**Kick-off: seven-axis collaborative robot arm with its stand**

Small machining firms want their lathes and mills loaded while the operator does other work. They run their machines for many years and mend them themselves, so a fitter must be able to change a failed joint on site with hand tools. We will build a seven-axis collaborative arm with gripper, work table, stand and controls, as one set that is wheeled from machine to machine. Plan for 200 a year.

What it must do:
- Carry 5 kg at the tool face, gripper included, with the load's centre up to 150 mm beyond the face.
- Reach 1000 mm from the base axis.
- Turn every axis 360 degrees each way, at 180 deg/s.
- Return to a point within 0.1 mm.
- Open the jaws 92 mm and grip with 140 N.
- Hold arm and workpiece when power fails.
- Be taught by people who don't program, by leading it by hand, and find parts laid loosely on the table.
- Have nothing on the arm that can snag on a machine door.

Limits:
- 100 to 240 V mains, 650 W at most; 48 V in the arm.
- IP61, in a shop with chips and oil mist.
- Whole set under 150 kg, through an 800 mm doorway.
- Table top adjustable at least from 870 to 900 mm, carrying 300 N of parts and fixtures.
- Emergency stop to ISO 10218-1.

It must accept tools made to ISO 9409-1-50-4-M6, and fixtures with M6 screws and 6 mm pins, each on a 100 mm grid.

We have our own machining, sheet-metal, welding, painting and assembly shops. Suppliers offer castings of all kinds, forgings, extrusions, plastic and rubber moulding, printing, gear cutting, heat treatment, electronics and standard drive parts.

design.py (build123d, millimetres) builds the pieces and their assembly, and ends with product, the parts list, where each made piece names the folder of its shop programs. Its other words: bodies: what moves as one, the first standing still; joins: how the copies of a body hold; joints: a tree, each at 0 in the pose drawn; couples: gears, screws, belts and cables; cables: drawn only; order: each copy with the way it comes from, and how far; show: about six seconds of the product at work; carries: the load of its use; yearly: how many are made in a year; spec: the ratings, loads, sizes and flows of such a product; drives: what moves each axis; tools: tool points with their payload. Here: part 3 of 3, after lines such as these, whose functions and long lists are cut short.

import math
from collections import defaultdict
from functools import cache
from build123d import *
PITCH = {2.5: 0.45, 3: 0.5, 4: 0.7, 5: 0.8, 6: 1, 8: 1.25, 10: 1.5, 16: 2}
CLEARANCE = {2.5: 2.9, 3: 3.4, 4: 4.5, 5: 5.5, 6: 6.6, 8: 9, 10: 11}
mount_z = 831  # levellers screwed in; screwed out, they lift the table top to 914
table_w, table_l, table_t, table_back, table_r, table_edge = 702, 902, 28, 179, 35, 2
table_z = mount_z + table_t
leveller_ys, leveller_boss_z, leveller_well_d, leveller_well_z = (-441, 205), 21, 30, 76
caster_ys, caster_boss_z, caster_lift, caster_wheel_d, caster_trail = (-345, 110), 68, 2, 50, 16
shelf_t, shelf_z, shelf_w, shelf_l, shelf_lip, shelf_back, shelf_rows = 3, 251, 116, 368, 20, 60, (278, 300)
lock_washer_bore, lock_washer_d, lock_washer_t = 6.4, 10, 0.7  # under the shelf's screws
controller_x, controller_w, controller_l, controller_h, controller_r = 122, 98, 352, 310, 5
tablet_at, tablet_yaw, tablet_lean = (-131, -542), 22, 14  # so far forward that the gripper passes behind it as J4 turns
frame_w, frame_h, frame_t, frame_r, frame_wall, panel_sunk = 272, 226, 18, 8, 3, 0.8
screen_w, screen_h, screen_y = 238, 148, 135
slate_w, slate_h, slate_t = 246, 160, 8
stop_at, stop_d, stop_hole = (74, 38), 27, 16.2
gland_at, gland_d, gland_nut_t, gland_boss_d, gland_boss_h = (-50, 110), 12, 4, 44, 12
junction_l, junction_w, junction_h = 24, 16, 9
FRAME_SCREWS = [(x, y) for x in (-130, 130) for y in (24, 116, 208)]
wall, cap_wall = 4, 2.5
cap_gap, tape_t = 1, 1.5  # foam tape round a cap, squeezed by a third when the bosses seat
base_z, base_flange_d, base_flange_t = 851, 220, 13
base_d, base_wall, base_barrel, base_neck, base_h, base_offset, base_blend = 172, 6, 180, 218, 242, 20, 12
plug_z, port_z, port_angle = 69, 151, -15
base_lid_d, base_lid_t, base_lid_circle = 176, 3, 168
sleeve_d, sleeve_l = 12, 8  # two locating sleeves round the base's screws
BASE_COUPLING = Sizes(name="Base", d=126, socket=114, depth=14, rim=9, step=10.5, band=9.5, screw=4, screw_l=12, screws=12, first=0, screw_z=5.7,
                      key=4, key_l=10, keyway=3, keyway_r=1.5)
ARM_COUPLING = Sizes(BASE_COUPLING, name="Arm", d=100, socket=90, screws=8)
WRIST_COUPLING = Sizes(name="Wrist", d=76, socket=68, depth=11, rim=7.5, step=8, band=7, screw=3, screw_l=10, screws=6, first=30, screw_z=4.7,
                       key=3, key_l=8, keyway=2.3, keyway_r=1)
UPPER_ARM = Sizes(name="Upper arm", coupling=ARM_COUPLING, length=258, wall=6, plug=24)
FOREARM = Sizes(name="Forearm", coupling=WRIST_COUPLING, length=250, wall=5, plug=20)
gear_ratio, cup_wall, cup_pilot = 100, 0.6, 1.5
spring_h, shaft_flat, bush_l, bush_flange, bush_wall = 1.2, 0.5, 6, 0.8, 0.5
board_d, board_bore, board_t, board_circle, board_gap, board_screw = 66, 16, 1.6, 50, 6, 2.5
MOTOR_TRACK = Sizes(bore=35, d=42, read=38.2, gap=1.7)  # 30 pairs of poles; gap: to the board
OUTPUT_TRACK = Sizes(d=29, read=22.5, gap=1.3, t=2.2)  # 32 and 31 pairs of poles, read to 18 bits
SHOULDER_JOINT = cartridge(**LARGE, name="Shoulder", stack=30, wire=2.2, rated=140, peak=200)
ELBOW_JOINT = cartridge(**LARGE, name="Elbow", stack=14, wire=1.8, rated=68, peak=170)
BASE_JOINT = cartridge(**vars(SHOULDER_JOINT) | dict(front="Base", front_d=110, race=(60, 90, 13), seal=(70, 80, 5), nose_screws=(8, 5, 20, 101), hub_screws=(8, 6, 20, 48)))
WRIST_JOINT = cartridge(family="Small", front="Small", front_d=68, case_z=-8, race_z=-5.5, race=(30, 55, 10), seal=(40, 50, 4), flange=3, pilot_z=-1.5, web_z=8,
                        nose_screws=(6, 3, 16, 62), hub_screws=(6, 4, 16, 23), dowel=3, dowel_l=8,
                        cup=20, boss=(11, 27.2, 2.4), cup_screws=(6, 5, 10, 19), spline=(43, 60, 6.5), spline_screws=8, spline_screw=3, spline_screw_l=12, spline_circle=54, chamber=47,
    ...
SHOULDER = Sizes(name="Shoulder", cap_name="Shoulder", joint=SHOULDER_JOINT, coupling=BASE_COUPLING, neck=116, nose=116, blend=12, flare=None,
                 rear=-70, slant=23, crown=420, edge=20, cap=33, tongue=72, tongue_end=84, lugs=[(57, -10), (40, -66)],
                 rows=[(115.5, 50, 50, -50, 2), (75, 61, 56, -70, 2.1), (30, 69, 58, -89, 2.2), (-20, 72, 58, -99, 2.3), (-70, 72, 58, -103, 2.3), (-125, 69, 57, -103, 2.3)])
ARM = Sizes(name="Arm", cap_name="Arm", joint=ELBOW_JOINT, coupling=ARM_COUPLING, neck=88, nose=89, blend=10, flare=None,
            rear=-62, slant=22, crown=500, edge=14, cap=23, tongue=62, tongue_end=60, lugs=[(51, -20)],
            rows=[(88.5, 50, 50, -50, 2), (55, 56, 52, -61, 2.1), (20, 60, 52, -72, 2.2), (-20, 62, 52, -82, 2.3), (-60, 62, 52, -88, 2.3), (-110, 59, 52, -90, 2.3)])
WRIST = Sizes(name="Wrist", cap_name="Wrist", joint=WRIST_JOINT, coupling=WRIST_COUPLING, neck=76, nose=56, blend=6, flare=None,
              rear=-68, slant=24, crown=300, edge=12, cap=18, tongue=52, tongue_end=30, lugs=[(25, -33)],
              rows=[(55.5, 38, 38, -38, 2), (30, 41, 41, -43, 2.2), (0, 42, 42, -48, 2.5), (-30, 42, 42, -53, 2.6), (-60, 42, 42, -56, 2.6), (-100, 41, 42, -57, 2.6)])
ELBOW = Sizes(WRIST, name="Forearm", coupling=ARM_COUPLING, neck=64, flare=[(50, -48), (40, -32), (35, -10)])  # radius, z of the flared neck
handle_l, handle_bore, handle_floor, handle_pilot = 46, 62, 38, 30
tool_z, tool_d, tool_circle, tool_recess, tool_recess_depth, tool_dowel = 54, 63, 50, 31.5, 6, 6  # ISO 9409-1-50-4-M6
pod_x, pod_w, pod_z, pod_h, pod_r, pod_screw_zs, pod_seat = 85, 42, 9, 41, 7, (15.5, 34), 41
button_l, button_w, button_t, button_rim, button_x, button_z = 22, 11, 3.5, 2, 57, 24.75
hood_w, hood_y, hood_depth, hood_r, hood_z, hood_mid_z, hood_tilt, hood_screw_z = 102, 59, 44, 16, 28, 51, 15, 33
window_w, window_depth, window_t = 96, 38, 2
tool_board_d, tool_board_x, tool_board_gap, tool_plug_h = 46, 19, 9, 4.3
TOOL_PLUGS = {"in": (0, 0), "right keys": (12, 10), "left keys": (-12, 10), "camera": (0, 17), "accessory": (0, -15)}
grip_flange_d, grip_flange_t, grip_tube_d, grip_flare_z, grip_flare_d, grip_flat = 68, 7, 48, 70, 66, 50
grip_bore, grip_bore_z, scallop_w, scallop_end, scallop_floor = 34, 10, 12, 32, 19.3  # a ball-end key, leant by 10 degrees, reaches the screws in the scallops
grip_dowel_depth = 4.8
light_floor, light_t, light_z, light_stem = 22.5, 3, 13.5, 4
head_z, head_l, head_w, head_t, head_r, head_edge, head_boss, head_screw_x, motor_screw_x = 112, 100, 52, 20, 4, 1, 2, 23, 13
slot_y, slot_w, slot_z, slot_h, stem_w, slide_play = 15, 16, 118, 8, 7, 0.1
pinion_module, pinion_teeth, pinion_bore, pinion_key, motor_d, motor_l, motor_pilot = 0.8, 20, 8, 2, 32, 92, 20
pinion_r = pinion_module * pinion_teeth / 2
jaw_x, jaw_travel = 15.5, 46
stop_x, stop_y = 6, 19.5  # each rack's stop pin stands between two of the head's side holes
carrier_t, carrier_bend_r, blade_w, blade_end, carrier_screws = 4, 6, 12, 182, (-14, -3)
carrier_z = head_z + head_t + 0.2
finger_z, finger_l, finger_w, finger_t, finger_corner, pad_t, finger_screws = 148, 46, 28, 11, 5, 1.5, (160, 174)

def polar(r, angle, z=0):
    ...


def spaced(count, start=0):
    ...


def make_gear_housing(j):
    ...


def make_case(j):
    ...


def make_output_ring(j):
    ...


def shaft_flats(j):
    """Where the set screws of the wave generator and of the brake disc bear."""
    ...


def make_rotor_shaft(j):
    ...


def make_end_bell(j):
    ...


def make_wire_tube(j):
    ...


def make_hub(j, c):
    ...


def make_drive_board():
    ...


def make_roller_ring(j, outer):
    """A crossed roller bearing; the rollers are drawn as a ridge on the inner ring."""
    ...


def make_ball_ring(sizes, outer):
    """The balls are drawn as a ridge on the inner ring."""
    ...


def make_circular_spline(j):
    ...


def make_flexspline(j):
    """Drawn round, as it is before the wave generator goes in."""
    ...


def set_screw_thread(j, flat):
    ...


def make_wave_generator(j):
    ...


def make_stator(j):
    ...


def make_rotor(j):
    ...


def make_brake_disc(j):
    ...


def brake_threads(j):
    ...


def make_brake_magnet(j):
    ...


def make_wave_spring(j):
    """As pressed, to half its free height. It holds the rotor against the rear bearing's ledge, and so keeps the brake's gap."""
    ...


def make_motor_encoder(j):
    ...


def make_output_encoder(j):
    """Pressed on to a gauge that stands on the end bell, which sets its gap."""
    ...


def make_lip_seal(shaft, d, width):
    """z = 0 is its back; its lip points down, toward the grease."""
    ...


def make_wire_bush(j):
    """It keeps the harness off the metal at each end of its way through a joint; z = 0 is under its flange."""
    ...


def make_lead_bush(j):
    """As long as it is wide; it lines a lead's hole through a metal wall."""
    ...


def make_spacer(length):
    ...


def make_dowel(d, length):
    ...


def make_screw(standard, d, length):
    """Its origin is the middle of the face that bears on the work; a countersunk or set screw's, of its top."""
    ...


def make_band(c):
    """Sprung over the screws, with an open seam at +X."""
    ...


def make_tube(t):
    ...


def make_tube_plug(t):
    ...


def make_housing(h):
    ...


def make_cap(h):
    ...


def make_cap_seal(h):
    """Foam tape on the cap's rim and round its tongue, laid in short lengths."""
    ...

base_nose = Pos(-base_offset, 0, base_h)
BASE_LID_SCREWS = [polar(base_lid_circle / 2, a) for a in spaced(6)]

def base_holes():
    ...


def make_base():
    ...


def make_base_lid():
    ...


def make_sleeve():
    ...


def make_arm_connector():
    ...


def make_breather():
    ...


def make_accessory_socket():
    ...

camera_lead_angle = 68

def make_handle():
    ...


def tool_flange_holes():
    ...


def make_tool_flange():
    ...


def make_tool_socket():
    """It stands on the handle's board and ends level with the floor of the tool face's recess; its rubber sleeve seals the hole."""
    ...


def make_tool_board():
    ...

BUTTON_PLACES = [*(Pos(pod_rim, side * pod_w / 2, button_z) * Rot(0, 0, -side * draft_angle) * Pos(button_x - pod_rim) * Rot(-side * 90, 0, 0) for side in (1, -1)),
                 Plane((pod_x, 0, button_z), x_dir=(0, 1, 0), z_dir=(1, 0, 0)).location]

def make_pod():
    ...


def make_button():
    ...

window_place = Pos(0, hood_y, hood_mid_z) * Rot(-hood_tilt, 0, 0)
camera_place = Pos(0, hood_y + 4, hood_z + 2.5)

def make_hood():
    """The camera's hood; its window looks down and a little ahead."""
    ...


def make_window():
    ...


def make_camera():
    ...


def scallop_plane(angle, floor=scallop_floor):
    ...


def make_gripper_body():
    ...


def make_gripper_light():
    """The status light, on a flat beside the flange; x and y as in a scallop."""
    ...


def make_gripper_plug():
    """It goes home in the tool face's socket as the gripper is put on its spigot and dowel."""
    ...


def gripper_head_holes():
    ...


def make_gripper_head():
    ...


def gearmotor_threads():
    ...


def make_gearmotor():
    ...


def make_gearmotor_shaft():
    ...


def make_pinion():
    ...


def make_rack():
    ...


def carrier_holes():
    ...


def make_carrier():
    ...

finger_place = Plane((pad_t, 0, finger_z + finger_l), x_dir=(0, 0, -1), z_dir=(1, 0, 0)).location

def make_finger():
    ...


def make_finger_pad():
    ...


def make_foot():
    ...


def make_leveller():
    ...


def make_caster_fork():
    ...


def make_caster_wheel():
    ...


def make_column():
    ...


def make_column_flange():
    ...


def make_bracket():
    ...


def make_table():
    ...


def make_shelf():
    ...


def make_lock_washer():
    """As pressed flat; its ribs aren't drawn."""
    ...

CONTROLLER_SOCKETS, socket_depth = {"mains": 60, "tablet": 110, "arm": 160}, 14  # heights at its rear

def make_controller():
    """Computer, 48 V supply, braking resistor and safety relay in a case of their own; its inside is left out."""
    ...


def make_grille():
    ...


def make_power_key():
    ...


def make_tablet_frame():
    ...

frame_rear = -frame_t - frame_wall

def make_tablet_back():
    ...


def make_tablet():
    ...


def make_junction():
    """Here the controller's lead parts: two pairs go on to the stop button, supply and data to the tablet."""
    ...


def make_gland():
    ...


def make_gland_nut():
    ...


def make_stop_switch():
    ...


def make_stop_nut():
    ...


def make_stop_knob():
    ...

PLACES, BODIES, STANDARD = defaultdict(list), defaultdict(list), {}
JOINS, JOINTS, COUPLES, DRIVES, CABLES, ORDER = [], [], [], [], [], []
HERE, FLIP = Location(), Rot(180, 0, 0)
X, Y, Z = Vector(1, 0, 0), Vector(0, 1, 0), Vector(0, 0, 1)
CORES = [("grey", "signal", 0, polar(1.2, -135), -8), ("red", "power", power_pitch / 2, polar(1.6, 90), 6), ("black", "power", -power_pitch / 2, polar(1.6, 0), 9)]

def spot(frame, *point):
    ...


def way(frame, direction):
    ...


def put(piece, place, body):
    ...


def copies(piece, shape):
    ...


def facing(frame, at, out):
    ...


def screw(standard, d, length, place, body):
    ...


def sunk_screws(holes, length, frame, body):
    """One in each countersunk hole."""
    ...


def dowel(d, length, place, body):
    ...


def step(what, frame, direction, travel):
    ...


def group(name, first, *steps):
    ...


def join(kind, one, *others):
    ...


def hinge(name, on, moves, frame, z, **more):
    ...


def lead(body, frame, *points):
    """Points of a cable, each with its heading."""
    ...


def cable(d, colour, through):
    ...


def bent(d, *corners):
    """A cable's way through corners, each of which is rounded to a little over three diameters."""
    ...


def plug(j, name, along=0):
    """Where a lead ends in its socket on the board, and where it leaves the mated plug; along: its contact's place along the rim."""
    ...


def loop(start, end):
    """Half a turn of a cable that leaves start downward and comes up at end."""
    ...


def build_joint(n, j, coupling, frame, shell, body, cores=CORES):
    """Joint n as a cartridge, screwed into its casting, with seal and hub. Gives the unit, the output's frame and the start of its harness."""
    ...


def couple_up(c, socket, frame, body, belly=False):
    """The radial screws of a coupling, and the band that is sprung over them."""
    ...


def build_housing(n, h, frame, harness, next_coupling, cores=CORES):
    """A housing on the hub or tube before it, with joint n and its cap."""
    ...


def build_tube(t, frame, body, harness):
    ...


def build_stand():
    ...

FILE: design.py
def to_controller(x, z, socket):
    """A lead's way down behind the stand, and into its socket."""
    y, rear, level = table_back + 40, controller_l / 2, shelf_z + shelf_t + CONTROLLER_SOCKETS[socket]
    return [((x, y, z), -Z), ((x, y, level + 70), -Z), ((x + 70, y, level), X), ((controller_x - y + rear, y, level), X),
            ((controller_x, rear, level), -Y), ((controller_x, rear - socket_depth, level), -Y)]


def build_tablet():
    place = Pos(*tablet_at, table_z) * Rot(0, 0, tablet_yaw) * Rot(90 - tablet_lean, 0, 0) * Pos(0, 0, -frame_rear)
    frame, back, button = put("Tablet frame", place, "stand"), put("Tablet back", place, "stand"), place * Pos(*stop_at, -panel_sunk)
    stop = [put("Stop switch", button, "stand"), put("Stop knob", button, "stand")]
    entry, top = facing(place, (*gland_at, frame_rear - gland_boss_h), -Z), -frame_wall - slate_t
    slate, junction = put("Tablet", place, "stand"), put("Tablet junction", place * Pos(*gland_at, top), "stand")
    rear = group("tablet back", back, step(put("Tablet gland", entry, "stand"), entry, Z, 15), step(put("Gland nut", entry, "stand"), entry, -Z, 15))
    screws = [screw("TAPPING", 2.9, 13, facing(place, (x, y, frame_rear), -Z), "stand") for x, y in FRAME_SCREWS]
    unit = group("tablet", frame, step(stop, place, Z, 35), step(put("Stop nut", button, "stand"), place, -Z, 30),
                 step(slate, place, -Z, 30), step(junction, place, -Z, 15), step(rear, place, -Z, 30), step(screws, place, -Z, 20))
    ORDER.append(step(unit, HERE, Z, 30))
    join("rests", back, "Table-1")
    join("glue", slate, junction)
    (x, y), (u, v), level, bay = stop_at, gland_at, top - 3.5, stop_at[0] - 40
    for side in (-1.5, 1.5):
        cable(2.5, "yellow", lead("stand", place, *bent(2.5, Vector(x + side, y + 8, level), Vector(x + side, v + side, level), Vector(u + junction_l / 2, v + side, level))))
    cable(3.5, "black", lead("stand", place, *bent(3.5, Vector(u, v - junction_w / 2, level), Vector(u, y - 4, level), Vector(bay, y - 4, -8), Vector(bay, screen_y - slate_h / 2, -8))))
    # Its lead lies on the table, goes round the left edge, and hangs behind the column
    away, edge, y, lying, under = polar(1, 90 + tablet_yaw), -table_w / 2 - 4, -190, table_z + 3, mount_z - 3
    landing = Vector(entry.position.X, entry.position.Y, lying) + away * 160
    cable(5, "black", lead("stand", entry, ((0, 0, frame_rear - gland_boss_h - top + junction_h), Z), ((0, 0, 20), Z))
          + lead("stand", HERE, (landing, away), ((edge, y, lying), -X), ((edge - (lying - under) / 2, y, (lying + under) / 2), -Z), ((edge, y, under), X),
                 ((-220, 20, under), polar(1, 60)), ((-90, 188, under), polar(1, 25)), *to_controller(-24, under - 70, "tablet")))


def build_base():
    place = Pos(0, 0, base_z)
    base, frame = put("Base", place, "stand"), place * base_nose
    unit, out, harness = build_joint(1, BASE_JOINT, BASE_COUPLING, frame, base, "stand")
    connector = put("Arm connector", facing(place, (base_d / 2, 0, plug_z), X), "stand")
    vent = put("Breather", facing(place, polar(base_d / 2, port_angle, port_z), polar(1, port_angle)), "stand")
    bolts = sunk_screws([h for h in base_holes() if h.d == CLEARANCE[8]], 35, place, "stand")
    lid = put("Base lid", place * Pos(0, 0, -base_lid_t), "stand")
    lid_screws = [screw("ISO7380", 3, 8, facing(place, at - Z * base_lid_t, -Z), "stand") for at in BASE_LID_SCREWS]
    unit = group("base", unit, step(connector, HERE, X, 20), step(vent, HERE, polar(1, port_angle), 20), step(lid, HERE, -Z, 15), step(lid_screws, HERE, -Z, 15))
    ORDER.extend([step(unit, HERE, Z, 40), step(bolts, HERE, Z, 40)])
    for (colour, d, _), (_, name, contact, _, aside) in zip(harness, CORES):
        start, end = Vector(base_d / 2 - 12, aside / 2, plug_z), (base_nose * Pos(plug(BASE_JOINT, f"{name} in", -contact)[0])).position
        cable(d, colour, lead("stand", place, *bent(d, start, start - X * 10, Vector(end.X, end.Y, plug_z), end)))
    plug_head, z = base_d / 2 + 22, base_z + plug_z  # the arm's lead leaves its angled plug to the rear
    cable(9, "black", lead("stand", HERE, ((plug_head, 11.5, z), Y), ((plug_head - 5, 31, z), polar(1, 120)), ((18, 177, z), polar(1, 120)), *to_controller(-8, z - 55, "arm")))
    return out, harness


def build_handle(frame, harness):
    body, r = "link 7", WRIST_COUPLING.d / 2
    handle, hood, window = put("Handle", frame, body), put("Camera hood", frame, body), put("Camera window", frame * window_place * Pos(0, 0, -window_t), body)
    camera = put("Camera", frame * camera_place, body)
    hood_screw = screw("TAPPING", 3.5, 19, facing(frame, (0, handle_bore / 2 - 0.2, hood_screw_z), -Y), body)
    bushes = {put(f"{size} lead bush", facing(frame, polar(r - 0.5, a, z), -polar(1, a)), body): polar(1, a)
              for size, a, z in (("Large", 0, button_z), ("Large", 180, button_z), ("Small", camera_lead_angle, hood_screw_z))}
    join("glue", handle, *bushes)
    steps = [*(step(bush, frame, out, 15) for bush, out in bushes.items()),
             step(group("hood", hood, step(camera, frame, Z, 30), step(window, frame * window_place, Z, 10)), frame, Y, 30), step(hood_screw, frame, -Y, 90),
             step(put("Accessory socket", facing(frame, (0, -r, hood_screw_z), -Y), body), frame, -Y, 15)]
    join("glue", hood, window, camera)
    board_z, pods = handle_floor - tool_board_gap, []
    mouth = {name: Vector(*at, board_z - board_t - tool_plug_h) for name, at in TOOL_PLUGS.items()}
    for name, turn in (("right", 0), ("left", 180)):
        side, sign = frame * Rot(0, 0, turn), 1 - turn // 90
        pod, keys = put("Pod", side, body), [put("Pod button", side * at, body) for at in BUTTON_PLACES]
        screws = [screw("ISO4762", 3, 10, facing(side, (pod_seat, 0, z), X), body) for z in pod_screw_zs]
        pods += [step(group(f"{name} pod", pod, *(step(key, side * at, Z, 10) for key, at in zip(keys, BUTTON_PLACES))), side, X, 20), step(screws, side, X, 60)]
        join("glue", pod, *keys)
        for at, y in zip(BUTTON_PLACES, (1.4, -1.4, 0)):
            inside = lead(body, side, ((at * Pos(0, 0, 0.2 - button_t)).position, -at.z_axis.direction), ((r + 4, y, button_z), -X), ((handle_bore / 2, y, button_z), -X))
            end = mouth[f"{name} keys"] + Y * y
            cable(1.2, "blue", inside + lead(body, frame, *loop(Vector(sign * (handle_bore / 2 - 5), sign * y, end.Z - 2), end)))
    xs = (-tool_board_x, tool_board_x)
    board, socket, flange = put("Handle board", frame * Pos(0, 0, board_z) * FLIP, body), put("Tool socket", frame, body), put("Tool flange", frame, body)
    pin = dowel(3, 8, frame * Pos(-tool_circle / 2, 0, handle_l - 3.5), body)
    join("solder", board, socket)
    join("press", flange, pin)
    steps += [step([put("Handle spacer", frame * Pos(x, 0, board_z), body) for x in xs], frame, -Z, 45), step(group("handle board", board, step(socket, frame, Z, 10)), frame, -Z, 55),
              step([screw("ISO4762", board_screw, 16, facing(frame, (x, 0, board_z - board_t), -Z), body) for x in xs], frame, -Z, 50),
              step(group("tool flange", flange, step(pin, frame, -Z, 10)), frame, Z, 15), step(sunk_screws(tool_flange_holes(), 14, frame, body), frame, Z, 20)]
    ORDER.extend([step(group("handle", handle, *steps), frame, Z, 30), *couple_up(WRIST_COUPLING, handle, frame, body), *pods])
    (colour, d, through), = harness
    cable(d, colour, through + lead(body, frame, (mouth["in"], Z)))
    radial = polar(1, camera_lead_angle)
    inside, low = radial * 25.5, Z * (mouth["camera"].Z - 6)
    cable(1.8, "black", lead(body, frame, (camera_place.position + Vector(19, -10, 3), -Y),
                             *bent(1.8, radial * r + Z * hood_screw_z, inside + Z * hood_screw_z, inside + low, Vector(TOOL_PLUGS["camera"]) + low, mouth["camera"])))
    way = [((0, 9 - r, hood_screw_z), Y), ((0, -25, hood_screw_z - 4), -Z), *loop(Vector(0, -25, mouth["accessory"].Z), mouth["accessory"])]
    for k, colour in enumerate(("red", "black", "yellow", "green")):
        cable(1.2, colour, lead(body, frame * Pos(1.25 * (k - 1.5)), *way))
    return frame * Pos(0, 0, tool_z)


def build_gripper(frame):
    body, per_degree = "link 7", math.radians(pinion_r)
    head, shell, spin = put("Gripper head", frame, body), put("Gripper body", frame, body), frame * Rot(0, 0, jaw_x / per_degree)
    motor, pinion = [put("Gripper motor", frame, body), put("Gripper motor shaft", spin, "pinion")], put("Pinion", spin, "pinion")
    join("glue", motor[1], pinion)  # keyed, and kept on by retaining compound
    hinge("gripper", body, "pinion", frame, head_z, range=[-jaw_x / per_degree, (jaw_travel - jaw_x) / per_degree])
    DRIVES.append({"joint": "gripper", "by": motor, "rated": 3.2, "peak": 4.5, "speed": 330, "brake": True})
    racks, fingers = [], []
    for k, turn in enumerate((0, 180), 1):
        jaw, side = f"jaw {k}", frame * Rot(0, 0, turn)
        place = side * Pos(jaw_x)
        rack, stop = put("Rack", place, jaw), dowel(3, 8, side * Pos(stop_x, -stop_y, head_z + 0.1), body)
        finger, pad = put("Finger", place * finger_place, jaw), put("Finger pad", place * finger_place * Pos(0, 0, -pad_t), jaw)
        unit = group(f"finger {k}", finger, step(pad, place, -X, 10), step(put("Finger carrier", place, jaw), place, X, 10), step(sunk_screws(carrier_holes(), 10, place, jaw), place, X, 15))
        racks += [step(rack, side, X, 100), step(stop, frame, -Z, 15)]
        fingers += [step(unit, frame, Z, 15), step([screw("ISO7380", 3, 8, place * Pos(x, -slot_y, carrier_z + carrier_t), jaw) for x in carrier_screws], frame, Z, 12)]
        join("press", head, stop)
        join("glue", finger, pad)
        JOINTS.append({"name": jaw, "type": "slide", "on": body, "moves": jaw, "at": spot(side, 0, -slot_y, slot_z + slot_h / 2), "axis": way(side, X), "range": [-jaw_x, jaw_travel - jaw_x]})
        COUPLES.append({"follows": jaw, "drive": "gripper", "ratio": per_degree, "between": [rack, pinion]})
    screws = sunk_screws(gripper_head_holes()[:2], 30, frame, body), sunk_screws(gripper_head_holes()[2:4], 30, frame, body)
    pin, contacts = dowel(tool_dowel, 10, frame * Pos(tool_circle / 2, 0, grip_dowel_depth - 10.5), body), put("Gripper plug", frame, body)
    light = put("Gripper light", frame * scallop_plane(90, light_floor).location, body)
    join("press", shell, pin)
    join("glue", shell, contacts, light)
    fitted = group("gripper body", shell, step(pin, frame, -Z, 15), step(contacts, frame, -Z, 25), step(light, frame, Y, 15))
    unit = group("gripper", head, *racks, step(group("gripper motor", motor, step(pinion, frame, Z, 15)), frame, -Z, 25), step(screws[1], frame, Z, 35),
                 step(fitted, frame, -Z, 110), step(screws[0], frame, Z, 35), *fingers)
    ORDER.append(step(unit, frame, Z, 20))
    rear = head_z - head_boss - motor_l
    cable(3, "black", lead(body, frame, ((0, 0, grip_bore_z), Z), ((0, 0, rear), Z)))
    for x, colour in ((-0.6, "red"), (0.6, "black")):
        cable(1, colour, lead(body, frame, *bent(1, Vector(x, grip_bore / 2, light_z), Vector(x, 9, light_z), Vector(x, 9, rear))))
    for a in spaced(4, 45):
        bolt = screw("ISO4762", 6, 14, frame * Pos(polar(tool_circle / 2, a, grip_flange_t)), body)
        ORDER.append({"put": [bolt], "path": [way(frame, Z * 14.2), way(frame, polar(20, a))]})


build_stand()
at, harness = build_base()
at, harness = build_housing(2, SHOULDER, at, harness, ARM_COUPLING)
at, harness = build_housing(3, ARM, at, harness, ARM_COUPLING)
at, harness = build_tube(UPPER_ARM, at, "link 3", harness)
at, harness = build_housing(4, ARM, at, harness, ARM_COUPLING)
at, harness = build_housing(5, ELBOW, at, harness, WRIST_COUPLING)
at, harness = build_tube(FOREARM, at, "link 5", harness)
at, harness = build_housing(6, WRIST, at, harness, WRIST_COUPLING)
at, harness = build_housing(7, WRIST, at, harness, WRIST_COUPLING, CORES[:1])
tool_face = build_handle(at, harness)
build_gripper(tool_face)
build_tablet()

if __name__ == "__main__":
    assembly = Compound(children=[
        *copies("Foot", make_foot()),  # Foot
        *copies("Leveller", make_leveller()),  # Leveller
        *copies("Caster fork", make_caster_fork()),  # Caster fork
        *copies("Caster wheel", make_caster_wheel()),  # Caster wheel
        *copies("Column", make_column()),  # Column
        *copies("Column flange", make_column_flange()),  # Column flange
        *copies("Bracket", make_bracket()),  # Bracket
        *copies("Table", make_table()),  # Table
        *copies("Shelf", make_shelf()),  # Shelf
        *copies("Lock washer M6", make_lock_washer()),  # Lock washer M6
        *copies("Controller", make_controller()),  # Controller
        *copies("Controller grille", make_grille()),  # Controller grille
        *copies("Controller key", make_power_key()),  # Controller key
        *copies("Base", make_base()),  # Base
        *copies("Locating sleeve", make_sleeve()),  # Locating sleeve

        *copies("Base gear housing", make_gear_housing(BASE_JOINT)),  # Base gear housing
        *copies("Base output ring", make_output_ring(BASE_JOINT)),  # Base output ring
        *copies("Base roller bearing outer", make_roller_ring(BASE_JOINT, True)),  # Base roller bearing outer
        *copies("Base roller bearing inner", make_roller_ring(BASE_JOINT, False)),  # Base roller bearing inner
        *copies("Base lip seal", make_lip_seal(*BASE_JOINT.seal)),  # Base lip seal
        *copies("Large gear housing", make_gear_housing(ELBOW_JOINT)),  # Large gear housing
        *copies("Large output ring", make_output_ring(ELBOW_JOINT)),  # Large output ring
        *copies("Large roller bearing outer", make_roller_ring(ELBOW_JOINT, True)),  # Large roller bearing outer
        *copies("Large roller bearing inner", make_roller_ring(ELBOW_JOINT, False)),  # Large roller bearing inner
        *copies("Large lip seal", make_lip_seal(*ELBOW_JOINT.seal)),  # Large lip seal
        *copies("Large flexspline", make_flexspline(ELBOW_JOINT)),  # Large flexspline
        *copies("Large circular spline", make_circular_spline(ELBOW_JOINT)),  # Large circular spline
        *copies("Large wave generator", make_wave_generator(ELBOW_JOINT)),  # Large wave generator
        *copies("Large brake disc", make_brake_disc(ELBOW_JOINT)),  # Large brake disc
        *copies("Large brake magnet", make_brake_magnet(ELBOW_JOINT)),  # Large brake magnet
        *copies("Large end bell", make_end_bell(ELBOW_JOINT)),  # Large end bell
        *copies("Large wave spring", make_wave_spring(ELBOW_JOINT)),  # Large wave spring
        *copies("Large lead bush", make_lead_bush(ELBOW_JOINT)),  # Large lead bush
        *copies("Large wire bush", make_wire_bush(ELBOW_JOINT)),  # Large wire bush
        *copies("Large motor encoder ring", make_motor_encoder(ELBOW_JOINT)),  # Large motor encoder ring
        *copies("Large output encoder ring", make_output_encoder(ELBOW_JOINT)),  # Large output encoder ring
        *copies("Large rotor seal", make_lip_seal(*ELBOW_JOINT.rotor_seal)),  # Large rotor seal
        *copies("Large tube seal", make_lip_seal(*ELBOW_JOINT.tube_seal)),  # Large tube seal
        *copies("Bearing 6805 outer", make_ball_ring(ELBOW_JOINT.ball, True)),  # Bearing 6805 outer
        *copies("Bearing 6805 inner", make_ball_ring(ELBOW_JOINT.ball, False)),  # Bearing 6805 inner
        *copies("Bearing 6701 outer", make_ball_ring(ELBOW_JOINT.tube_ball, True)),  # Bearing 6701 outer
        *copies("Bearing 6701 inner", make_ball_ring(ELBOW_JOINT.tube_ball, False)),  # Bearing 6701 inner
        *copies("Shoulder case", make_case(SHOULDER_JOINT)),  # Shoulder case
        *copies("Shoulder wire tube", make_wire_tube(SHOULDER_JOINT)),  # Shoulder wire tube
        *copies("Shoulder rotor shaft", make_rotor_shaft(SHOULDER_JOINT)),  # Shoulder rotor shaft
        *copies("Shoulder motor rotor", make_rotor(SHOULDER_JOINT)),  # Shoulder motor rotor
        *copies("Shoulder motor stator", make_stator(SHOULDER_JOINT)),  # Shoulder motor stator
        *copies("Board spacer", make_spacer(board_gap)),  # Board spacer
        *copies("Drive board", make_drive_board()),  # Drive board
        *copies("Base hub", make_hub(BASE_JOINT, BASE_COUPLING)),  # Base hub
        *copies("Arm connector", make_arm_connector()),  # Arm connector
        *copies("Breather", make_breather()),  # Breather
        *copies("Base lid", make_base_lid()),  # Base lid
        *copies("Shoulder housing", make_housing(SHOULDER)),  # Shoulder housing
        *copies("Arm hub", make_hub(ELBOW_JOINT, ARM_COUPLING)),  # Arm hub
        *copies("Base band", make_band(BASE_COUPLING)),  # Base band
        *copies("Shoulder cap", make_cap(SHOULDER)),  # Shoulder cap
        *copies("Shoulder cap seal", make_cap_seal(SHOULDER)),  # Shoulder cap seal
        *copies("Arm housing", make_housing(ARM)),  # Arm housing
        *copies("Elbow case", make_case(ELBOW_JOINT)),  # Elbow case
        *copies("Elbow wire tube", make_wire_tube(ELBOW_JOINT)),  # Elbow wire tube
        *copies("Elbow rotor shaft", make_rotor_shaft(ELBOW_JOINT)),  # Elbow rotor shaft
        *copies("Elbow motor rotor", make_rotor(ELBOW_JOINT)),  # Elbow motor rotor
        *copies("Elbow motor stator", make_stator(ELBOW_JOINT)),  # Elbow motor stator
        *copies("Arm band", make_band(ARM_COUPLING)),  # Arm band
        *copies("Arm cap", make_cap(ARM)),  # Arm cap
        *copies("Arm cap seal", make_cap_seal(ARM)),  # Arm cap seal
        *copies("Upper arm tube", make_tube(UPPER_ARM)),  # Upper arm tube
        *copies("Upper arm plug", make_tube_plug(UPPER_ARM)),  # Upper arm plug
        *copies("Forearm housing", make_housing(ELBOW)),  # Forearm housing
        *copies("Small gear housing", make_gear_housing(WRIST_JOINT)),  # Small gear housing
        *copies("Small output ring", make_output_ring(WRIST_JOINT)),  # Small output ring
        *copies("Small roller bearing outer", make_roller_ring(WRIST_JOINT, True)),  # Small roller bearing outer
        *copies("Small roller bearing inner", make_roller_ring(WRIST_JOINT, False)),  # Small roller bearing inner
        *copies("Small lip seal", make_lip_seal(*WRIST_JOINT.seal)),  # Small lip seal
        *copies("Small flexspline", make_flexspline(WRIST_JOINT)),  # Small flexspline
        *copies("Small circular spline", make_circular_spline(WRIST_JOINT)),  # Small circular spline
        *copies("Small wave generator", make_wave_generator(WRIST_JOINT)),  # Small wave generator
        *copies("Small brake disc", make_brake_disc(WRIST_JOINT)),  # Small brake disc
        *copies("Small brake magnet", make_brake_magnet(WRIST_JOINT)),  # Small brake magnet
        *copies("Small end bell", make_end_bell(WRIST_JOINT)),  # Small end bell
        *copies("Small wave spring", make_wave_spring(WRIST_JOINT)),  # Small wave spring
        *copies("Small lead bush", make_lead_bush(WRIST_JOINT)),  # Small lead bush
        *copies("Small wire bush", make_wire_bush(WRIST_JOINT)),  # Small wire bush
        *copies("Small motor encoder ring", make_motor_encoder(WRIST_JOINT)),  # Small motor encoder ring
        *copies("Small output encoder ring", make_output_encoder(WRIST_JOINT)),  # Small output encoder ring
        *copies("Small rotor seal", make_lip_seal(*WRIST_JOINT.rotor_seal)),  # Small rotor seal
        *copies("Small tube seal", make_lip_seal(*WRIST_JOINT.tube_seal)),  # Small tube seal
        *copies("Bearing 6803 outer", make_ball_ring(WRIST_JOINT.ball, True)),  # Bearing 6803 outer
        *copies("Bearing 6803 inner", make_ball_ring(WRIST_JOINT.ball, False)),  # Bearing 6803 inner
        *copies("Bearing 679 outer", make_ball_ring(WRIST_JOINT.tube_ball, True)),  # Bearing 679 outer
        *copies("Bearing 679 inner", make_ball_ring(WRIST_JOINT.tube_ball, False)),  # Bearing 679 inner
        *copies("Wrist case", make_case(WRIST_JOINT)),  # Wrist case
        *copies("Wrist wire tube", make_wire_tube(WRIST_JOINT)),  # Wrist wire tube
        *copies("Wrist rotor shaft", make_rotor_shaft(WRIST_JOINT)),  # Wrist rotor shaft
        *copies("Wrist motor rotor", make_rotor(WRIST_JOINT)),  # Wrist motor rotor
        *copies("Wrist motor stator", make_stator(WRIST_JOINT)),  # Wrist motor stator
        *copies("Wrist hub", make_hub(WRIST_JOINT, WRIST_COUPLING)),  # Wrist hub
        *copies("Wrist cap", make_cap(WRIST)),  # Wrist cap
        *copies("Wrist cap seal", make_cap_seal(WRIST)),  # Wrist cap seal
        *copies("Forearm tube", make_tube(FOREARM)),  # Forearm tube
        *copies("Forearm plug", make_tube_plug(FOREARM)),  # Forearm plug
        *copies("Wrist band", make_band(WRIST_COUPLING)),  # Wrist band
        *copies("Wrist housing", make_housing(WRIST)),  # Wrist housing
        *copies("Handle", make_handle()),  # Handle
        *copies("Camera hood", make_hood()),  # Camera hood
        *copies("Camera window", make_window()),  # Camera window
        *copies("Camera", make_camera()),  # Camera
        *copies("Accessory socket", make_accessory_socket()),  # Accessory socket
        *copies("Pod", make_pod()),  # Pod
        *copies("Pod button", make_button()),  # Pod button
        *copies("Handle spacer", make_spacer(tool_board_gap)),  # Handle spacer
        *copies("Handle board", make_tool_board()),  # Handle board
        *copies("Tool flange", make_tool_flange()),  # Tool flange
        *copies("Tool socket", make_tool_socket()),  # Tool socket
        *copies("Gripper head", make_gripper_head()),  # Gripper head
        *copies("Gripper body", make_gripper_body()),  # Gripper body
        *copies("Gripper plug", make_gripper_plug()),  # Gripper plug
        *copies("Gripper light", make_gripper_light()),  # Gripper light
        *copies("Gripper motor", make_gearmotor()),  # Gripper motor
        *copies("Gripper motor shaft", make_gearmotor_shaft()),  # Gripper motor shaft
        *copies("Pinion", make_pinion()),  # Pinion
        *copies("Rack", make_rack()),  # Rack
        *copies("Finger", make_finger()),  # Finger
        *copies("Finger pad", make_finger_pad()),  # Finger pad
        *copies("Finger carrier", make_carrier()),  # Finger carrier
        *copies("Tablet frame", make_tablet_frame()),  # Tablet frame
        *copies("Tablet back", make_tablet_back()),  # Tablet back
        *copies("Stop switch", make_stop_switch()),  # Stop switch
        *copies("Stop knob", make_stop_knob()),  # Stop knob
        *copies("Tablet gland", make_gland()),  # Tablet gland
        *copies("Gland nut", make_gland_nut()),  # Gland nut
        *copies("Stop nut", make_stop_nut()),  # Stop nut
        *copies("Tablet", make_tablet()),  # Tablet
        *copies("Tablet junction", make_junction()),  # Tablet junction
        *copies("Button screw M3x8", make_screw("ISO7380", 3, 8)),  # Button screw M3x8
        *copies("Button screw M6x10", make_screw("ISO7380", 6, 10)),  # Button screw M6x10
        *copies("Cap screw M2.5x10", make_screw("ISO4762", 2.5, 10)),  # Cap screw M2.5x10
        *copies("Cap screw M2.5x12", make_screw("ISO4762", 2.5, 12)),  # Cap screw M2.5x12
        *copies("Cap screw M2.5x16", make_screw("ISO4762", 2.5, 16)),  # Cap screw M2.5x16
        *copies("Cap screw M3x10", make_screw("ISO4762", 3, 10)),  # Cap screw M3x10
        *copies("Cap screw M3x12", make_screw("ISO4762", 3, 12)),  # Cap screw M3x12
        *copies("Cap screw M4x16", make_screw("ISO4762", 4, 16)),  # Cap screw M4x16
        *copies("Cap screw M4x20", make_screw("ISO4762", 4, 20)),  # Cap screw M4x20
        *copies("Cap screw M5x10", make_screw("ISO4762", 5, 10)),  # Cap screw M5x10
        *copies("Cap screw M5x20", make_screw("ISO4762", 5, 20)),  # Cap screw M5x20
        *copies("Cap screw M6x12", make_screw("ISO4762", 6, 12)),  # Cap screw M6x12
        *copies("Cap screw M6x14", make_screw("ISO4762", 6, 14)),  # Cap screw M6x14
        *copies("Cap screw M6x20", make_screw("ISO4762", 6, 20)),  # Cap screw M6x20
        *copies("Dowel 3x8", make_dowel(3, 8)),  # Dowel 3x8
        *copies("Dowel 4x10", make_dowel(4, 10)),  # Dowel 4x10
        *copies("Dowel 6x10", make_dowel(6, 10)),  # Dowel 6x10
        *copies("Set screw M3x5", make_screw("ISO4026", 3, 5)),  # Set screw M3x5
        *copies("Set screw M4x6", make_screw("ISO4026", 4, 6)),  # Set screw M4x6
        *copies("Sunk screw M10x25", make_screw("ISO10642", 10, 25)),  # Sunk screw M10x25
        *copies("Sunk screw M10x30", make_screw("ISO10642", 10, 30)),  # Sunk screw M10x30
        *copies("Sunk screw M3x10", make_screw("ISO10642", 3, 10)),  # Sunk screw M3x10
        *copies("Sunk screw M3x12", make_screw("ISO10642", 3, 12)),  # Sunk screw M3x12
        *copies("Sunk screw M3x16", make_screw("ISO10642", 3, 16)),  # Sunk screw M3x16
        *copies("Sunk screw M3x30", make_screw("ISO10642", 3, 30)),  # Sunk screw M3x30
        *copies("Sunk screw M4x12", make_screw("ISO10642", 4, 12)),  # Sunk screw M4x12
        *copies("Sunk screw M4x14", make_screw("ISO10642", 4, 14)),  # Sunk screw M4x14
        *copies("Sunk screw M4x20", make_screw("ISO10642", 4, 20)),  # Sunk screw M4x20
        *copies("Sunk screw M4x30", make_screw("ISO10642", 4, 30)),  # Sunk screw M4x30
        *copies("Sunk screw M5x20", make_screw("ISO10642", 5, 20)),  # Sunk screw M5x20
        *copies("Sunk screw M8x35", make_screw("ISO10642", 8, 35)),  # Sunk screw M8x35
        *copies("Sunk screw M8x40", make_screw("ISO10642", 8, 40)),  # Sunk screw M8x40
        *copies("Tapping screw 2.9x13", make_screw("TAPPING", 2.9, 13)),  # Tapping screw 2.9x13
        *copies("Tapping screw 3.5x19", make_screw("TAPPING", 3.5, 19)),  # Tapping screw 3.5x19
    ])


def made(material, finish, *names, **more):
    return {name: {"folder": name.lower().replace(" ", "_"), "material": material, "finish": finish, **more} for name in names}


def bought(name, material, finish, grams, **more):
    return {"bought": name, "material": material, "finish": finish, "grams": grams, **more}


def threads(holes):
    return [{"male": False, "d": h.d, "pitch": PITCH[h.d], "from": list(h.at), "to": list(h.at + h.along * h.depth)} for h in holes]


def stem(d, pitch, start, end):
    return [{"male": True, "d": d, "pitch": pitch, "from": [0, 0, start], "to": [0, 0, end]}]


def nut(*sizes):
    return [{**thread, "male": False} for thread in stem(*sizes)]


def output_units(j, name, grams):
    """The roller bearing of a joint, and its seal."""
    rollers = f"crossed roller bearing {name}, sealed"
    return {f"{j.front} roller bearing outer": bought(rollers, BEARING_STEEL, "steel", round(0.55 * grams)),
            f"{j.front} roller bearing inner": bought(rollers, BEARING_STEEL, "steel", round(0.45 * grams)), f"{j.front} lip seal": lip_seal(j.seal)}


def lip_seal(sizes):
    return bought("rotary shaft lip seal {} x {} x {}".format(*sizes), "rubber NBR", "black rubber", round(sizes[0] / 8, 1))


def joint_units(j, gear_set, gear_grams, brake, heavy):
    """What else is bought for one size of joint."""
    size, gear_set, tail = j.family, f"strain wave gear set, cup type, {gear_ratio}:1, {gear_set}", "ball bearing {}, {} x {} x {}".format(j.tube_ball_name, *j.tube_ball)
    wave_thread, disc_thread = (threads(set_screw_thread(j, flat)) for flat in shaft_flats(j))
    return {f"{size} circular spline": bought(gear_set, "alloy steel 42CrMo4", "steel", round(0.42 * gear_grams)),
            f"{size} flexspline": bought(gear_set, "alloy steel 42CrMo4", "steel", round(0.14 * gear_grams)),
            f"{size} wave generator": bought(gear_set, BEARING_STEEL, "steel", round(0.44 * gear_grams), threads=wave_thread),
            f"Bearing {j.ball_name} outer": {"bought": f"BEARING {j.ball_name}"}, f"Bearing {j.ball_name} inner": {"bought": f"BEARING {j.ball_name}"},
            **{f"Bearing {j.tube_ball_name} {name}": bought(tail, BEARING_STEEL, "steel", round(heavy ** 2, 1)) for name in ("outer", "inner")},
            f"{size} brake magnet": bought(f"permanent-magnet holding brake {brake}, closed without power", "mild steel S235", "blackened steel", round(80 * heavy ** 2), threads=threads(brake_threads(j))),
            f"{size} brake disc": bought(f"armature disc with set-screw hub for a holding brake, bore {j.disc_seat}", "mild steel S235", "steel", round(48 * heavy ** 2), threads=disc_thread),
            f"{size} wave spring": bought(f"wave spring washer {j.ball[1] - 4} x {j.ball[1] - 0.4}, free height {2 * spring_h}, {round(120 * heavy ** 2, -1):g} N", "spring steel", "blackened steel", 1),
            f"{size} motor encoder ring": bought(f"magnetic encoder ring on hub, {j.ball[0] - 1} H6 x {MOTOR_TRACK.d}, 30 pole pairs", "stainless steel 430", "dark grey paint", 16),
            f"{size} output encoder ring": bought(f"magnetic nonius encoder ring, {j.tube_ball[0]} x {OUTPUT_TRACK.d}, 32 and 31 pole pairs", "stainless steel 430", "dark grey paint", 8),
            f"{size} wire bush": bought(f"flanged nylon cable bush {j.tube[0]} x {bush_l}", "PA6", "white plastic", 0.2),
            f"{size} lead bush": bought(f"nylon cable bush {j.lead_hole} x {j.lead_hole}", "PA6", "white plastic", 0.1),
            f"{size} rotor seal": lip_seal(j.rotor_seal), f"{size} tube seal": lip_seal(j.tube_seal)}


def motor(j, rating, stator_grams, rotor_grams):
    name = f"frameless brushless motor {j.stator_d} x {j.stack} with thermistor, 48 V, 3200 rpm, {rating}"
    return {f"{j.name} motor stator": bought(name, "copper", "copper", stator_grams), f"{j.name} motor rotor": bought(name, "mild steel S235", "nickel", rotor_grams)}


def arm_to(angles, seconds, **more):
    return {"move": {**{f"J{n}": angle for n, angle in enumerate(angles, 1)}, **more}, "seconds": seconds}


HOME, OVER_PICK, PICK = (0,) * 7, (21, -8, -30, 7, -3, 16, -6), (20, -20, -30, 4, -16, 22, -1)
OVER_PLACE, PLACE = (31, 4, -8, -27, 0, 27, 100), (29, -19, -8, -30, -26, 21, 111)
WHITE, GREY, MACHINED, BEARING_STEEL = "#e8ebec paint", "#85837c plastic", "aluminium", "bearing steel 100Cr6"
JOINT_NAMES, SIZE_NAMES, FRONT_NAMES = ("Shoulder", "Elbow", "Wrist"), ("Large", "Small"), ("Base", "Large", "Small")
CONTROLLER = "industrial computer with 48 V 17 A supply, braking resistor and two-channel safety relay, in its own case"
CASTER, STOP = "swivel caster 50 mm with M10 stem, 60 kg", "emergency stop button 16 mm, two NC contacts"
GEARMOTOR = "servo motor 32 mm with planetary gearhead, 48 V 25 W, 3.2 N m at 55 rpm, encoder, CAN driver and a brake that closes without power"

product = {
    "name": "OB7 seven-axis collaborative robot on its stand",
    "yearly": 200,
    "pieces": {
        **made("cast iron", WHITE, "Foot"),
        **made("mild steel S235", "#cfd4d7 paint", "Column", "Column flange"),
        **made("aluminium A356", "#cfd4d7 paint", "Bracket"),
        **made("aluminium 6061-T6", "#4a4a48 anodised aluminium", "Table"),
        **made("steel DC01", "#ddd6c8 paint", "Shelf"),
        **made("aluminium A356", WHITE, "Base", "Shoulder housing", "Arm housing", "Forearm housing", "Wrist housing"),
        **made("PC-ABS", WHITE, "Shoulder cap", "Arm cap", "Wrist cap"),
        **made("PA12", WHITE, "Camera hood"),
        **made("aluminium 6061-T6", WHITE, "Upper arm tube", "Forearm tube", "Handle", "Gripper body", "Gripper head"),
        **made("stainless spring steel 301", "#55575a stainless steel", "Base band", "Arm band", "Wrist band", flexible=True),
        **made("aluminium 6061-T6", MACHINED, "Upper arm plug", "Forearm plug", *(f"{n} case" for n in JOINT_NAMES), *(f"{s} end bell" for s in SIZE_NAMES),
               *(f"{f} gear housing" for f in FRONT_NAMES)),
        **made("aluminium 7075-T6", "#6a6862 anodised aluminium", "Base hub", "Arm hub", "Wrist hub"),
        **made("aluminium 5052-H32", MACHINED, "Base lid"),
        **made("alloy steel 42CrMo4", "steel", *(f"{n} {p}" for p in ("rotor shaft", "wire tube") for n in JOINT_NAMES), *(f"{f} output ring" for f in FRONT_NAMES)),
        **made("FR4", "green", "Drive board", "Handle board"),
        **made("stainless steel 303", "stainless steel", "Tool flange"),
        **made("steel C45", "blackened steel", "Rack", "Pinion"),
        **made("stainless steel 420", "stainless steel", "Finger carrier"),
        **made("aluminium 6061-T6", "#77756f anodised aluminium", "Finger"),
        **made("rubber NBR", "#6b6a65 rubber", "Finger pad"),
        **made("acrylic", "#22262a plastic", "Camera window"),
        **made("PC-ABS", "#6f6d66 plastic", "Pod"),
        **made("PC-ABS", GREY, "Tablet frame", "Tablet back"),
        **output_units(BASE_JOINT, "CRBH 6013", 330),
        **output_units(ELBOW_JOINT, "CRBH 4510", 156),
        **output_units(WRIST_JOINT, "CRBH 3010", 108),
        **joint_units(ELBOW_JOINT, "size 25: 140 N m mean, 204 peak, 369 in a stop", 420, "48 V 6 W 2 N m", 1.3),
        **joint_units(WRIST_JOINT, "size 17: 51 N m mean, 70 peak, 143 in a stop", 150, "48 V 4 W 0.4 N m", 0.9),
        **motor(SHOULDER_JOINT, "2.5 N m rated, 7 N m peak", 625, 120),
        **motor(ELBOW_JOINT, "1.2 N m rated, 3.4 N m peak", 365, 58),
        **motor(WRIST_JOINT, "0.5 N m rated, 1.4 N m peak", 150, 23),
        **{f"{h.name} cap seal": bought(f"self-adhesive foam sealing tape {cap_wall} x {tape_t}", "foam", "#d5d8d9 rubber", grams) for h, grams in ((SHOULDER, 0.7), (ARM, 0.5), (WRIST, 0.4))},
        "Locating sleeve": bought(f"locating sleeve {CLEARANCE[8]} x {sleeve_d} x {sleeve_l}", "steel C45", "steel", 3),
        "Lock washer M6": bought(f"ribbed conical lock washer {lock_washer_bore} x {lock_washer_d} x {lock_washer_t}", "spring steel", "blackened steel", 0.3),
        "Tool socket": bought("round push-in socket for a board, 4 pins, 60 V 2 A, with sealing sleeve", "PA6", "black plastic", 4),
        "Gripper plug": bought("round push-in plug, 4 pins, 60 V 2 A", "PA6", "black plastic", 3),
        "Gripper light": bought("status light with bezel and leads, 5 V 20 mA", "PC", "#dfe3e5 plastic", 1),
        "Tablet junction": bought("self-adhesive junction block, 10 poles", "PA6", "black plastic", 5),
        "Board spacer": bought(f"round spacer 2.7 x 5 x {board_gap}", "brass C360", "nickel", 0.7),
        "Handle spacer": bought(f"round spacer 2.7 x 5 x {tool_board_gap}", "brass C360", "nickel", 1),
        "Leveller": bought("levelling foot M16 with hexagon socket, pad 56", "mild steel S235", "zinc steel", 270, threads=stem(16, 2, 14, leveller_well_z + 16)),
        "Caster fork": bought(CASTER, "steel DC01", "zinc steel", 170, threads=stem(10, 1.5, caster_boss_z, caster_boss_z + 15)),
        "Caster wheel": bought(CASTER, "PA6", "dark grey plastic", 45),
        "Controller": bought(CONTROLLER, "steel DC01", "#dcdfe3 paint", 4900),
        "Controller grille": bought(CONTROLLER, "steel DC01", "#3f8a2c paint", 90),
        "Controller key": bought(CONTROLLER, "PC", "#4fb030 plastic", 2),
        "Tablet": bought("tablet computer 11 inch", "PC-ABS", "#2f333c plastic", 520),
        "Stop switch": bought(STOP, "PA6", "#85837c plastic", 12, threads=stem(16, 1, -0.5, -26)),
        "Stop nut": bought("ring nut M16 x 1 for a panel switch", "PA6", "black plastic", 1, threads=nut(16, 1, panel_sunk - frame_wall, panel_sunk - frame_wall - 4)),
        "Tablet gland": bought("cable gland M12 x 1.5 for 3 to 6.5", "PA6", "#85837c plastic", 4, threads=stem(gland_d, 1.5, 0, -8)),
        "Gland nut": bought("lock nut M12 x 1.5", "PA6", "#85837c plastic", 1, threads=nut(gland_d, 1.5, -frame_wall, -frame_wall - gland_nut_t)),
        "Stop knob": bought(STOP, "PA6", "#d81920 plastic", 7),
        "Arm connector": bought("round panel connector M20 with angled plug, 48 V 20 A, three rails, earth and bus", "brass C360", "nickel", 60, threads=stem(20, 1.5, 0, -12)),
        "Breather": bought("membrane breather plug M16", "stainless steel 303", "#6a6c6e stainless steel", 10, threads=stem(16, 1.5, 0, -12)),
        "Accessory socket": bought("round panel socket M8, 4 pins", "brass C360", "nickel", 4, threads=stem(8, 1, 0, -9)),
        "Pod button": bought("sealed push button 22 x 11, with lead", "PC", "#7a7871 plastic", 2),
        "Camera": bought("5 megapixel camera module with lights, 5 V 2 W", "FR4", "black plastic", 18),
        "Gripper motor": bought(GEARMOTOR, "mild steel S235", "blackened steel", 320, threads=threads(gearmotor_threads())),
        "Gripper motor shaft": bought(GEARMOTOR, "steel C45", "steel", 14),
        **STANDARD,
        "Cap screw M3x10": {"bought": "ISO4762 M3x10 with nylon patch"},  # of caps and pods
    },
    "bodies": dict(BODIES),
    # The screws of caps and pods clamp PC-ABS: they go in dry, and are bought with a nylon patch (DIN 267-28).
    # Couplings, motor cases, base lid, pods and hood are bedded in a neutral-cure silicone that stays soft.
    #   Each gear is filled with its maker's grease, and the gap under each nose with heat compound; none of these is drawn
    "joins": JOINS,  # screws that clamp metal on metal go in with thread locker, which also seals them; it cures before any plastic is fitted there
    "joints": JOINTS,  # no axis has a stop: the controller counts the turns, and keeps the arm off the table and the stand
    "couples": COUPLES,
    "drives": DRIVES,
    "tools": [{"on": "Tool flange-1", "at": spot(tool_face, 0, 0, 0), "payload_kg": 5}],
    # Mains: 100 to 240 V into the controller, which has the fuse, the switch and the earth, and limits its draw to 650 W; its cord is left out
    # Rails: three of 48 V, through the arm's lead and connector and from board to board. No more than 48 V enters the arm.
    #   Drives, 15 A (red and black cores); the controller shares it among the axes, and its braking resistor holds it under 52 V.
    #   Control, 1 A, and brakes, 0.8 A (grey cable, with the CAN and video pairs). Each board fuses all three, and clamps the drives' with a suppressor.
    #   From the control rail each board makes 10 V, 0.25 A for its gate drivers, 5 V for the encoders and 3.3 V for the logic.
    # Each motor: three half bridges on its own board (orange lead, with the thermistor's pair). Rated and peak: 12 and 16 A in J1 and J2, 5.5 and 14 A
    #   in J3 and J4, 2.1 and 5.4 A in the wrist. At full speed it induces 44 V, so it never lifts the rail by itself. Its heat goes through case and
    #   gear housing into the casting; the drive slows down when winding or board runs hot.
    # Each brake: a transistor on its board, 48 V, 0.13 A (red and black leads). Both encoder rings: sensors on the board's underside.
    #   The gear's wind-up between the two, with the phase currents, gives the joint's torque for teaching by hand and for the stop on contact.
    # Handle board, at the grey cable's end and behind a resettable fuse: the control rail and CAN to the tool socket and the accessory socket,
    #   5 V, 0.4 A to the camera, inputs for the six buttons (blue leads). The gripper's own driver feeds its light and its brake, which keeps the grip.
    # Stop button: two NC contacts (a yellow pair each), through the junction and the tablet's lead to the safety relay. The drives brake to a halt, and after
    #   0.5 s the relay cuts the rails of drives and brakes. To free a person, the tablet can open one brake at a time while the drives stay cut.
    # The harness is of fine stranded wire, and twists a turn each way in each wire tube.
    # Each lead ends in a keyed plug, whose shell is put on after threading; it runs straight through the shell's room. Shells and cable ties aren't drawn
    "cables": CABLES,
    "order": ORDER,
    "show": [
        arm_to(OVER_PICK, 1.1, gripper=200), arm_to(PICK, 0.6), {"move": {"gripper": 20}, "seconds": 0.6}, arm_to(OVER_PICK, 0.5),
        arm_to(OVER_PLACE, 1.1), arm_to(PLACE, 0.6), {"move": {"gripper": 200}, "seconds": 0.6}, arm_to(HOME, 1.3, gripper=0),
    ],
    "spec": {"grams": 132000, "volts": 48, "watts": 650, "ip": 61, "mates": [["Tool flange-1", "PCD 50"]],
             "work": [{"drive": "gripper", "by": "motor", "out": "jaw 1", "travel": jaw_travel, "newtons": 140, "rated": 3200}]},
    "carries": [{"on": ["Table-1"], "newtons": 300}],
}
